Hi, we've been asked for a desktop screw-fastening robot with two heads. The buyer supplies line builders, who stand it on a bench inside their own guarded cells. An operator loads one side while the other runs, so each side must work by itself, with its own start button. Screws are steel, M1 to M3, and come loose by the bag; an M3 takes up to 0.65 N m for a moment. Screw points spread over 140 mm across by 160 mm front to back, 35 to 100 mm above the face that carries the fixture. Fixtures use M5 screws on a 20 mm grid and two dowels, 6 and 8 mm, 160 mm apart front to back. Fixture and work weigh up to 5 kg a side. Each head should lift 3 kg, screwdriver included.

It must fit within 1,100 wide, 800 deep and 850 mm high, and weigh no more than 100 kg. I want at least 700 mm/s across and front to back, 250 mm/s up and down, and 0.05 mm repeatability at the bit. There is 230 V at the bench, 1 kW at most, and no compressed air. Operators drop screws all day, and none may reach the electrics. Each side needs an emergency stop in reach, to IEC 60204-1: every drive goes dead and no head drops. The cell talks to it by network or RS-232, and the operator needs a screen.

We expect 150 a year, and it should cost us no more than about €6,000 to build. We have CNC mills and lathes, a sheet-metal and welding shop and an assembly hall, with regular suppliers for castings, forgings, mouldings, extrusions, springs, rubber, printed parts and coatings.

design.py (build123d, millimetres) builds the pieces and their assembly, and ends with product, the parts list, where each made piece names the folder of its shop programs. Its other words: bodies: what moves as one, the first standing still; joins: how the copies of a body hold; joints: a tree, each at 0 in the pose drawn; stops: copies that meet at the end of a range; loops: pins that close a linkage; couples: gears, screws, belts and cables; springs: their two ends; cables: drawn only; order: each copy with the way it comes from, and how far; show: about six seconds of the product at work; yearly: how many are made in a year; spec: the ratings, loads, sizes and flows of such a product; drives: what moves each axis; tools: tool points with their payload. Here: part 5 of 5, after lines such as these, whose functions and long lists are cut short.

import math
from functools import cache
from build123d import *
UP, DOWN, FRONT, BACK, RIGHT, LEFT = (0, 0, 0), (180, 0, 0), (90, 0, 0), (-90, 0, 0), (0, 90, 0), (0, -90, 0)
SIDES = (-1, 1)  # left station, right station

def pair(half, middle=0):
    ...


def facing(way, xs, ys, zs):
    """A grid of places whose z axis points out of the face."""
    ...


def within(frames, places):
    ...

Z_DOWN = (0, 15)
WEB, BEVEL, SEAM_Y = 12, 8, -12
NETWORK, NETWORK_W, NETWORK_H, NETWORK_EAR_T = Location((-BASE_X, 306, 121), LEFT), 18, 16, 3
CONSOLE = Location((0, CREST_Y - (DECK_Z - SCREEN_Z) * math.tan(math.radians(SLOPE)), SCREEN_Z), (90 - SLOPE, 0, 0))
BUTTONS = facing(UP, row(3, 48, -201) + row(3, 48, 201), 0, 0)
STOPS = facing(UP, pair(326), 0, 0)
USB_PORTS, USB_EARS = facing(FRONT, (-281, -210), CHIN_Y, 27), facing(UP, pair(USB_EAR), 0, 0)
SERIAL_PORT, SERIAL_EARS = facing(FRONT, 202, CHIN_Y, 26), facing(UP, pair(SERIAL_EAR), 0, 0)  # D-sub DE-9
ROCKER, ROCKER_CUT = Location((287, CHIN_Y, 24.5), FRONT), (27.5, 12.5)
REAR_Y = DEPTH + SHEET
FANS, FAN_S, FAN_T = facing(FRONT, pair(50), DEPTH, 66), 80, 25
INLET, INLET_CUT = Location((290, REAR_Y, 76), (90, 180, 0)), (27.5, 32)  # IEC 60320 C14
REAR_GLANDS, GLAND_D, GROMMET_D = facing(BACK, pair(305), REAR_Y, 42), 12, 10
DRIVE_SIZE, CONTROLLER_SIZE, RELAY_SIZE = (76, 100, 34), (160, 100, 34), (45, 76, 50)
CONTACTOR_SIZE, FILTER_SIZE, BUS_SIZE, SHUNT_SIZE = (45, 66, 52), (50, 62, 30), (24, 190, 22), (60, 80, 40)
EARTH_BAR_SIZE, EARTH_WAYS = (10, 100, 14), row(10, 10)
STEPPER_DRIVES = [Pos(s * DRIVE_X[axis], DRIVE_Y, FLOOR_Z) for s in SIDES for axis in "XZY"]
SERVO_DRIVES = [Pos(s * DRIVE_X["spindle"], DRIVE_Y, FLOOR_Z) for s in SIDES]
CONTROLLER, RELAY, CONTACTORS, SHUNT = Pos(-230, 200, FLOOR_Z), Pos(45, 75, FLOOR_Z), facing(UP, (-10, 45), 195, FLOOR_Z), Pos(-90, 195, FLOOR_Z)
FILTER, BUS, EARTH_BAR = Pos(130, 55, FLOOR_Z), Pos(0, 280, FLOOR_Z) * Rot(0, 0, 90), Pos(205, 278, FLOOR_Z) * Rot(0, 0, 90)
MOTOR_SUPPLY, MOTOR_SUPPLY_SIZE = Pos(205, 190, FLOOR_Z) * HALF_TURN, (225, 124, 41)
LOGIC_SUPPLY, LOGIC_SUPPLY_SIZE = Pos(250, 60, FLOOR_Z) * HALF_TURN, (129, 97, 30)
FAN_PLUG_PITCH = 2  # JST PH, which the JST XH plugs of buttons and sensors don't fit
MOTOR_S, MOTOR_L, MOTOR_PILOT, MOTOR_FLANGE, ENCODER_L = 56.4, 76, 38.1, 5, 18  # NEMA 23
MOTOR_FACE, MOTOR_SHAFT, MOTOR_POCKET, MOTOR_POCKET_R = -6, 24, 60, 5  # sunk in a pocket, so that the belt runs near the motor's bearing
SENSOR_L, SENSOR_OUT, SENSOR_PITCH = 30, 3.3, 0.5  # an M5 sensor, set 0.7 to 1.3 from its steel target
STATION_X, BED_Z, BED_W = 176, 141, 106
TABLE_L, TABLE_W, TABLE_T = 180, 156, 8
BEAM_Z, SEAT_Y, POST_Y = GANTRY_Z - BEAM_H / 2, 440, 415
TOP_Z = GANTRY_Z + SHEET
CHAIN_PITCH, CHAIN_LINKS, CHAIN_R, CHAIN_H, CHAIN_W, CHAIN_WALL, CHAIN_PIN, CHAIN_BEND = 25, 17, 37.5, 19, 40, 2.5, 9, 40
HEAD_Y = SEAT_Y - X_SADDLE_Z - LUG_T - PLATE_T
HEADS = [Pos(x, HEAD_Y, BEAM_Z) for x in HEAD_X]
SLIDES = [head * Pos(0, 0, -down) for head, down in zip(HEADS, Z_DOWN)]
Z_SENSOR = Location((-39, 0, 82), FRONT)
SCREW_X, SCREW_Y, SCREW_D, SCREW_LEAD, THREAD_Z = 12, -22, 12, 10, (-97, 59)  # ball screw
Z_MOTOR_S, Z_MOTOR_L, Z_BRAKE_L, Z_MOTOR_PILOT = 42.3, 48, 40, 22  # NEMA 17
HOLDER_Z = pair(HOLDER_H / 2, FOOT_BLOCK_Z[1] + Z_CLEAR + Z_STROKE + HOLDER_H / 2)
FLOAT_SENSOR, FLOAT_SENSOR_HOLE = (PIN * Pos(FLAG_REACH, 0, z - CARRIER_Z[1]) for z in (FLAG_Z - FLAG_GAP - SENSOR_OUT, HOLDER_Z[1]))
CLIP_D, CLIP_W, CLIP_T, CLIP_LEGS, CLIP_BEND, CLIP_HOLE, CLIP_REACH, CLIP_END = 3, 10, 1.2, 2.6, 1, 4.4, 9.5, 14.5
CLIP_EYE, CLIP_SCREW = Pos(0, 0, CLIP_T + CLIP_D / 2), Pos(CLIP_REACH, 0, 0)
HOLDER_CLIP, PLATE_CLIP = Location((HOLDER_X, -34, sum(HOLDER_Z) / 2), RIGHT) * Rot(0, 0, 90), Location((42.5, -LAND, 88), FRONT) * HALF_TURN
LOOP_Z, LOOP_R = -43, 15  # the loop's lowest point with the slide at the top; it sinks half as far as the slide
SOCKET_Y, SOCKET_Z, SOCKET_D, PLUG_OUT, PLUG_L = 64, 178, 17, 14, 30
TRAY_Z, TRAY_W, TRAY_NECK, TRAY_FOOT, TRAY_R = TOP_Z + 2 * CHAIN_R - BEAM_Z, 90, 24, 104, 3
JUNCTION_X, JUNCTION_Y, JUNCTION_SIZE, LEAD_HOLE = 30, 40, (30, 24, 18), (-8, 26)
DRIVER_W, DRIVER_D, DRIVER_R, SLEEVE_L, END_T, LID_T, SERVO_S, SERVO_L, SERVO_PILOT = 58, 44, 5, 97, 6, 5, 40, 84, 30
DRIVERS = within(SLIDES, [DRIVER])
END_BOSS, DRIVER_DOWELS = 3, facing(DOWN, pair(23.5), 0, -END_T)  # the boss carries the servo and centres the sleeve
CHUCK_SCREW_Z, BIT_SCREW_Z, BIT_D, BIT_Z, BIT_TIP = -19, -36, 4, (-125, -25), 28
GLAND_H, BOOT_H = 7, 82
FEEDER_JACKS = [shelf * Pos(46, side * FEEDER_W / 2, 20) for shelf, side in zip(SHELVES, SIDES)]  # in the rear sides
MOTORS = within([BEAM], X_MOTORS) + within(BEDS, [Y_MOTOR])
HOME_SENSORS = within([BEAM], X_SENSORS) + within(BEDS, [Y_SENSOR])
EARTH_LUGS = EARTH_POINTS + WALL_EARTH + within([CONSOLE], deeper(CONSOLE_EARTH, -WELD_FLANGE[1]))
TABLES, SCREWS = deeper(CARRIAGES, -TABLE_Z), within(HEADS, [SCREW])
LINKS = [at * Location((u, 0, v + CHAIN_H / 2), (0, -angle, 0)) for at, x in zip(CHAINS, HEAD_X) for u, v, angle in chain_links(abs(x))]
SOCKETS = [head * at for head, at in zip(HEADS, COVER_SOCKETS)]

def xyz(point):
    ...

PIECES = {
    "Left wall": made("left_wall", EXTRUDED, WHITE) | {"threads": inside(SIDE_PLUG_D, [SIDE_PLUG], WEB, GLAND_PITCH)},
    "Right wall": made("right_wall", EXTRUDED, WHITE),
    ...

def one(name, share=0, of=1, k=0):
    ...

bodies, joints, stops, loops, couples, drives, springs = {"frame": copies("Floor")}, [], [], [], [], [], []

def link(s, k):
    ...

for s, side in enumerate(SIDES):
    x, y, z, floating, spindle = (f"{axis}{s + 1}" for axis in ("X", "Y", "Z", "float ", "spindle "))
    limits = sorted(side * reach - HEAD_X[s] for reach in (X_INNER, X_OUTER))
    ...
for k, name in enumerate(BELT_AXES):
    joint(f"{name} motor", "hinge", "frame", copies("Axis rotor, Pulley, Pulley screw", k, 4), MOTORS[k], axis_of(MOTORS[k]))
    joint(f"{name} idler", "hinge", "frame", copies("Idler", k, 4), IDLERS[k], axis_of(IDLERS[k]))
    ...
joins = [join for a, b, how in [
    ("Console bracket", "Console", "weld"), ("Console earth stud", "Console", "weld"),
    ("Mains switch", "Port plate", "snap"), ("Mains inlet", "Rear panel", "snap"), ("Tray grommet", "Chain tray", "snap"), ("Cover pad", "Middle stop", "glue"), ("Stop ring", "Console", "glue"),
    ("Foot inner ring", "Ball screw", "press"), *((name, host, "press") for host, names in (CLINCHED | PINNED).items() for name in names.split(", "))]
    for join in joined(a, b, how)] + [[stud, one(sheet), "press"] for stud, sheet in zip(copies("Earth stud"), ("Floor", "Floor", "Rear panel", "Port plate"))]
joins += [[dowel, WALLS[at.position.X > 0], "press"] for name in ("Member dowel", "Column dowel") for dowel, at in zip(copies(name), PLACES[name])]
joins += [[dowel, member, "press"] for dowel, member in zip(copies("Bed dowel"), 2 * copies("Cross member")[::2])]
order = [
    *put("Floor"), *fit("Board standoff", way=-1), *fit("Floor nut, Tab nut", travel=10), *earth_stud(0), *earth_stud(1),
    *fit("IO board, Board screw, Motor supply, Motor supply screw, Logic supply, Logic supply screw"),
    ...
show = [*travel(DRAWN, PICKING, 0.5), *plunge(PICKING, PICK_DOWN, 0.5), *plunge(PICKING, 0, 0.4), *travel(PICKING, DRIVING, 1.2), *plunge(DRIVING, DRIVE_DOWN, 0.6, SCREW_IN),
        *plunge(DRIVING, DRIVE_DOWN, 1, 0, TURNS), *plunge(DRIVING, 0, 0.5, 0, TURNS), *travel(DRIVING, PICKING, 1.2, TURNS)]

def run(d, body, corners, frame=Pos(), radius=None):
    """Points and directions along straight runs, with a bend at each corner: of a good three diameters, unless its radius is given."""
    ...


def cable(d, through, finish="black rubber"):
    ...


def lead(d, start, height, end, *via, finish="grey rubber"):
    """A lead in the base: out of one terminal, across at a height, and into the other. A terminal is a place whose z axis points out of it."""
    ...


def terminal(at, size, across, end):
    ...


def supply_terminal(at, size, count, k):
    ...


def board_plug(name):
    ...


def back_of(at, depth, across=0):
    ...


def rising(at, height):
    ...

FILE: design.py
# Supply rails, and what hangs on them:
# 230 V, 6.3 A: inlet with fuse > mains switch (both poles) > filter > logic supply, and through two contactors in series > motor supply.
#   Earth: the inlet's alone on its stud in the floor; a second stud > earth bar > rear panel, port plate, console, both side walls, filter and supplies, one wire to each way.
#   Mains leads are sheathed, and their tabs sleeved; the gantry sees only 24 and 48 V.
# 48 V, 12.5 A: motor supply > bus terminal, with a fuse to each way > six stepper drives (X and Y 4.2 A, Z 2 A a phase) and two servo drives (3.5 A, 10 A peak).
#   The ninth way goes to the shunt clamp, which burns the 8 J of a full stop of all axes and holds the bus under 53 V.
#   X and Y: a motor cable and an encoder cable each, from its own drive; those of X run up the column.
#   Z: a motor cable, with two cores for the brake, and an encoder cable, up the column and through the drag chain. All four cables of a chain plug into the head's junction.
#   Spindle: one cable for motor and serial encoder to the junction, a pigtail to the socket in the Z cover, and from the plug over to the screwdriver.
# 24 V, 4.5 A: logic supply > controller (screen, USB, RS-232 and network), safety relay and I/O board.
#   Controller: step, direction, enable and alarm of each stepper drive; CANopen to each servo drive, which takes speed and torque for each screw and reports torque and angle.
#   I/O board, fused with 3 A: 16 isolated inputs to the controller, from six home sensors, two float sensors, two feeders and six buttons; it also feeds the feeders and both fans.
#   Stop circuit: both stop switches in series on the safety relay. Each contactor hangs on a contact of its own, and their mirror contacts close the feedback loop: a welded one bars the reset.
#   The third contact carries 24 V to each Z drive's brake switch (0.2 A each), and to the drives' enable lines. When the relay drops, all drives are dead and the Z brakes close.
#   The controller reads the relay's state, and passes the reset buttons on to it.
BEND_DIAMETERS = 3.3
COLUMN_ROWS = ((389, 77, 488), (396.5, 70, 495))  # two layers in a column: x, and the heights at which they turn in and out
RISE_Z, CHAIN_Z = 557, TOP_Z + CHAIN_H / 2
ARCHES = (  # the spindle's cable from the screwdriver to its plug, about the head
    [(0, -80, 128), (9, -80, 151), (40, -76, 177), (74, -64, 194), (102, -37, 204), (94, -5, 200), (69, 17, 182)],
    [(3, -80, 120), (8, -80, 146), (3, -80, 172), (-19, -79, 200), (-50, -74, 215), (-62, -54, 209), (-61, -8, 187)])
cables = []
for s, side in enumerate(SIDES):
    x, z, floating, n = f"X{s + 1}", f"Z{s + 1}", f"float {s + 1}", s + 1
    x_drive, z_drive, y_drive, servo_drive = *STEPPER_DRIVES[3 * s:3 * s + 3], SERVO_DRIVES[s]
    inner, (front_row, rear_row), top = -side, pair(JUNCTION_SIZE[1] / 2 - 6, JUNCTION_Y), TRAY_Z + JUNCTION_SIZE[2]

    def up_column(start, layer, y, *via):
        column_x, low, high = COLUMN_ROWS[layer]
        return [*rising(start, via[0][2] if via else low), *via, (side * 335, y, low), (side * column_x, y, low), (side * column_x, y, high)]

    def to_head(d, start, layer, y, lane, inward, *via):
        high = COLUMN_ROWS[layer][2]
        beam = [(side * 300, y, high), (side * 200, lane, high + 20), (side * 90, lane, RISE_Z), (side * 6, lane, RISE_Z), (side * 6, lane, CHAIN_Z), (side * 45, lane, CHAIN_Z)]
        links = [[link(s, k), [*xyz(at)[:1], lane, xyz(at)[2]], xyz(at.x_axis.direction)] for k in range(CHAIN_LINKS) for at in [LINKS[s * CHAIN_LINKS + k] * Pos(CHAIN_PITCH / 2, 0, 0)]]
        head = [(u, v, TRAY_Z + CHAIN_H / 2) for u, v in ((0, lane - HEAD_Y), (inner * inward, lane - HEAD_Y), (inner * inward, JUNCTION_Y + JUNCTION_SIZE[1] / 2))]
        cable(d, run(d, "frame", up_column(start, layer, y, *via) + beam) + links + run(d, x, head, HEADS[s]))

    to_head(6, terminal(servo_drive, DRIVE_SIZE, 0, 1), 0, 464.8, 483, 25.5)
    to_head(5, terminal(z_drive, DRIVE_SIZE, -12, 1), 0, 471, 490, 31.2)
    to_head(4.5, terminal(z_drive, DRIVE_SIZE, 12, 1), 0, 476.5, 497, 36.3)
    to_head(4, board_plug(f"head {n}"), 1, 468.3, 504, 40.8, (side * 255, 440, 94))

    sensor = HOME_SENSORS[s] * Pos(0, 0, SENSOR_OUT - SENSOR_L)
    cable(3, run(3, "frame", [*up_column(board_plug(f"X home {n}"), 1, 464, (side * 265, 440, 99)), (side * 318, 464, COLUMN_ROWS[1][2]),
                              (side * 318, 490, sensor.position.Z), (sensor.position.X, 480, sensor.position.Z), sensor.position]))
    cable(5, run(5, "frame", [*up_column(terminal(x_drive, DRIVE_SIZE, -12, 1), 1, 473.3)[:-1], (side * COLUMN_ROWS[1][0], 473.3, BEAM_Z - 18.8)]))
    cable(4.5, run(4.5, "frame", [*up_column(terminal(x_drive, DRIVE_SIZE, 12, 1), 1, 478.7), (side * 388, 531, COLUMN_ROWS[1][2] - 2), (side * 388, 531, BEAM_Z - 18.4)]))

    motor = MOTORS[s + 2]
    lead(5, terminal(y_drive, DRIVE_SIZE, -12, 1), 85, motor * Location((-MOTOR_S / 2, 0, 85 - BED_Z), LEFT), finish="black rubber")
    lead(4.5, terminal(y_drive, DRIVE_SIZE, 12, 1), 72, motor * Location((-MOTOR_S / 2, 0, MOTOR_FACE - MOTOR_L - ENCODER_L / 2), LEFT), (motor.position.X - side * 40, 445), finish="black rubber")
    lead(3, board_plug(f"Y home {n}"), 102, back_of(HOME_SENSORS[s + 2], SENSOR_L - SENSOR_OUT), finish="black rubber")

    # From the junction: the Z motor's leads, and the spindle's pigtail, whose loop lets the cover rise 100 until its plug is in reach
    for d, u, height, width in ((5, 21, 180, Z_MOTOR_S), (4.5, 30, 200, Z_MOTOR_S - 5)):
        cable(d, run(d, x, [(inner * u, rear_row, top), (inner * u, rear_row, height), (SCREW_X, 24, height), (SCREW_X, SCREW_Y + width / 2, height)], HEADS[s]))
    cable(6, run(6, x, [(inner * u, v, w) for u, v, w in (
        (39, rear_row, top), (39, rear_row, 212), (-36, 50, 212), (-36, 60, 170), (10, SOCKET_Y, SOCKET_Z - 2), (36, SOCKET_Y, SOCKET_Z))], HEADS[s]))

    # The Z sensor's lead, the float sensor's, and the spindle's cable
    cable(3, run(3, x, [(Z_SENSOR.position.X, SENSOR_L - SENSOR_OUT, 82), (Z_SENSOR.position.X, 42, 82), (*LEAD_HOLE, 112), (*LEAD_HOLE, 163),
                        (inner * 30, front_row, 163), (inner * 30, front_row, top)], HEADS[s]))
    tail, moving, fixed = (at.position for at in (FLOAT_SENSOR * Pos(0, 0, SENSOR_OUT - SENSOR_L), HOLDER_CLIP * CLIP_EYE, PLATE_CLIP * CLIP_EYE))
    rise, under, over, sag = (27.5, -48), -1, HOLDER_Z[1] + 8, LOOP_Z - Z_DOWN[s] / 2
    to_clip = run(3, z, [tail, (tail.X, tail.Y, under), (*rise, under), (*rise, over), (moving.X, moving.Y, over), moving - (0, 0, CLIP_W / 2)], SLIDES[s])
    hanging = run(3, x, [moving, (moving.X, moving.Y, sag), (fixed.X, fixed.Y, sag), fixed], HEADS[s], LOOP_R)[1:-1]
    cable(3, to_clip + hanging + run(3, x, [fixed, (fixed.X, fixed.Y, 170), (fixed.X - 1, 15, 170), (inner * 39, front_row, 170), (inner * 39, front_row, top)], HEADS[s]))
    cable(6, [*run(6, floating, [(0, 0, END_BOSS + SERVO_L), (0, 0, SLEEVE_L + LID_T + BOOT_H)], DRIVERS[s]), *([x, xyz(HEADS[s] * Pos(point))] for point in ARCHES[s]),
              *run(6, x, [(0, -PLUG_L, PLUG_OUT), (0, 4 - PLUG_L, PLUG_OUT)], SOCKETS[s])])

    # The feeder's lead leaves by a gland in the rear panel, and runs forward outside the column
    jack, gland = FEEDER_JACKS[s].position, REAR_GLANDS[s].position
    cable(4, run(4, "frame", [*rising(board_plug(f"feeder {n}"), 106), (side * 250, 455, 106), (gland.X - side * 55, 500, gland.Z), (gland.X, 520, gland.Z), (gland.X, REAR_Y + 35, gland.Z),
                              (side * 375, REAR_Y + 24, 150), (jack.X - side * 8, 540, 190), (jack.X, 420, jack.Z), jack]))

    for k, drive in enumerate((x_drive, z_drive, servo_drive, y_drive)):
        lead(4, BUS * Pos(0, -side * (72 - 18 * k), BUS_SIZE[2]), 84 - 5 * k, terminal(drive, DRIVE_SIZE, -side * 14, -1), finish="red rubber")
        lead(4, terminal(CONTROLLER, CONTROLLER_SIZE, side * (63 - 18 * k), 1), (70, 90)[s] + 4 * k, terminal(drive, DRIVE_SIZE, side * 14, -1))
    lead(3, terminal(RELAY, RELAY_SIZE, side * 6, 1), 106 - 4 * s, terminal(z_drive, DRIVE_SIZE, 0, -1), (side * 110, 250), finish="blue rubber")
    for k, colour in enumerate(("red", "black")):
        lead(1.5, board_plug(f"fan {n}") * Pos(FAN_PLUG_PITCH * (0.5 - k), 0, 0), 94, FANS[s] * Pos(-side * (33 + 2.5 * k), 26, FAN_T), (side * 8 - 2.5 * k, 300), finish=f"{colour} rubber")
    lead(4, terminal(RELAY, RELAY_SIZE, side * 12, -1), 86, back_of(CONSOLE * STOPS[s], 45, side * 6), (side * 250, 22), finish="yellow rubber")
    lead(4.5, terminal(CONTROLLER, CONTROLLER_SIZE, -66 + 18 * s, -1), 70, back_of(USB_PORTS[s], 30), (-270 + 45 * s, 30))

lead(4, back_of(CONSOLE * STOPS[0], 45, 6), 96, back_of(CONSOLE * STOPS[1], 45, -6), (-260, 10), (260, 10), finish="yellow rubber")
for k, button in enumerate(BUTTONS):
    lead(3, board_plug(f"button {k + 1}"), 56 + 4 * k, back_of(CONSOLE * button, 37, 4.75), *([(100, -5)] if k > 2 else []))
lead(5, terminal(CONTROLLER, CONTROLLER_SIZE, 66, -1), 84, back_of(CONSOLE, 26))
lead(4.5, terminal(CONTROLLER, CONTROLLER_SIZE, 48, -1), 90, back_of(SERIAL_PORT[0], 30), (160, 0))
lead(5, terminal(CONTROLLER, CONTROLLER_SIZE, -74, 1), 92, back_of(NETWORK, WEB + 14), (-300, 275))
lead(5, terminal(CONTROLLER, CONTROLLER_SIZE, 12, -1), 72, board_plug("controller"))

LOGIC, POWER = (LOGIC_SUPPLY, LOGIC_SUPPLY_SIZE, 7), (MOTOR_SUPPLY, MOTOR_SUPPLY_SIZE, 9)
lead(5, back_of(INLET, 32, -7), 68, back_of(ROCKER, 28, 10.5), (345, 500), (345, 20), finish="brown rubber")
lead(5, back_of(ROCKER, 28, -10.5), 66, terminal(FILTER, FILTER_SIZE, 0, -1), (215, -10), finish="brown rubber")
lead(4, terminal(FILTER, FILTER_SIZE, 14, 1), 62, supply_terminal(*LOGIC, 1), finish="brown rubber")
lead(5, terminal(FILTER, FILTER_SIZE, -14, 1), 96, terminal(CONTACTORS[0], CONTACTOR_SIZE, 0, -1), finish="brown rubber")
lead(5, terminal(CONTACTORS[0], CONTACTOR_SIZE, 0, 1), 92, terminal(CONTACTORS[1], CONTACTOR_SIZE, 0, -1), finish="brown rubber")
lead(5, terminal(CONTACTORS[1], CONTACTOR_SIZE, 0, 1), 92, supply_terminal(*POWER, 7), finish="brown rubber")
lugs, ways = [at * Location((0, 17, 2.5), BACK) for at in EARTH_LUGS], within([EARTH_BAR], facing(UP, 0, EARTH_WAYS, EARTH_BAR_SIZE[2]))
lead(2.5, back_of(INLET * Pos(0, 7, 0), 32), 50, lugs[1], (325, 520), finish="green rubber")
for way, (height, end, *via) in zip(ways, (
        (90, lugs[5], (250, 330), (280, 480)), (58, lugs[0], (246, 310), (246, 531)), (104, lugs[2], (240, 500), (280, 532)), (102, lugs[4], (220, 465), (-280, 465)),
        (108, lugs[6], (245, -18)), (64, supply_terminal(*LOGIC, 2)), (61, lugs[3], (165, 110)), (67, terminal(FILTER, FILTER_SIZE, 18, -1)), (70, supply_terminal(*POWER, 6)))):
    lead(2.5, way, height, end, *via, finish="green rubber")
lead(6, supply_terminal(*POWER, 1), 100, BUS * Pos(0, -88, BUS_SIZE[2]), finish="red rubber")
lead(4, BUS * Pos(0, 0, BUS_SIZE[2]), 76, terminal(SHUNT, SHUNT_SIZE, 0, 1), finish="red rubber")
lead(4, terminal(RELAY, RELAY_SIZE, 0, 1), 100, terminal(CONTROLLER, CONTROLLER_SIZE, -6, -1), finish="yellow rubber")
for k, contactor in enumerate(CONTACTORS):
    lead(3, terminal(RELAY, RELAY_SIZE, 6 * k - 18, 1), 82, terminal(contactor, CONTACTOR_SIZE, -16, -1), finish="yellow rubber")
for k, end in enumerate((terminal(RELAY, RELAY_SIZE, 14, 1), board_plug("supply"), terminal(CONTROLLER, CONTROLLER_SIZE, 30, -1))):
    lead(4, supply_terminal(*LOGIC, 4 + k), 84 + 6 * k, end, finish="blue rubber")

product = {
    "name": "Desktop dual-head screw fastening robot",
    "yearly": 150,
    "pieces": PIECES,
    "bodies": bodies,
    "joins": joins,
    "joints": joints,
    "stops": stops,
    "couples": couples,
    "loops": loops,
    "springs": springs,
    "drives": drives,
    "tools": [*({"on": one("Bit", s, 2), "at": xyz(DRIVERS[s] * Pos(0, 0, BIT_Z[0])), "payload_kg": 3} for s in (0, 1)),
              *({"on": one("Table", s, 2), "at": xyz(TABLES[s] * Pos(0, 0, TABLE_T)), "payload_kg": 5} for s in (0, 1))],
    "cables": cables,
    "order": order,
    "show": show,
    # The mass is an estimate
    "spec": {"grams": 85000, "volts": 230, "watts": 1000},
}
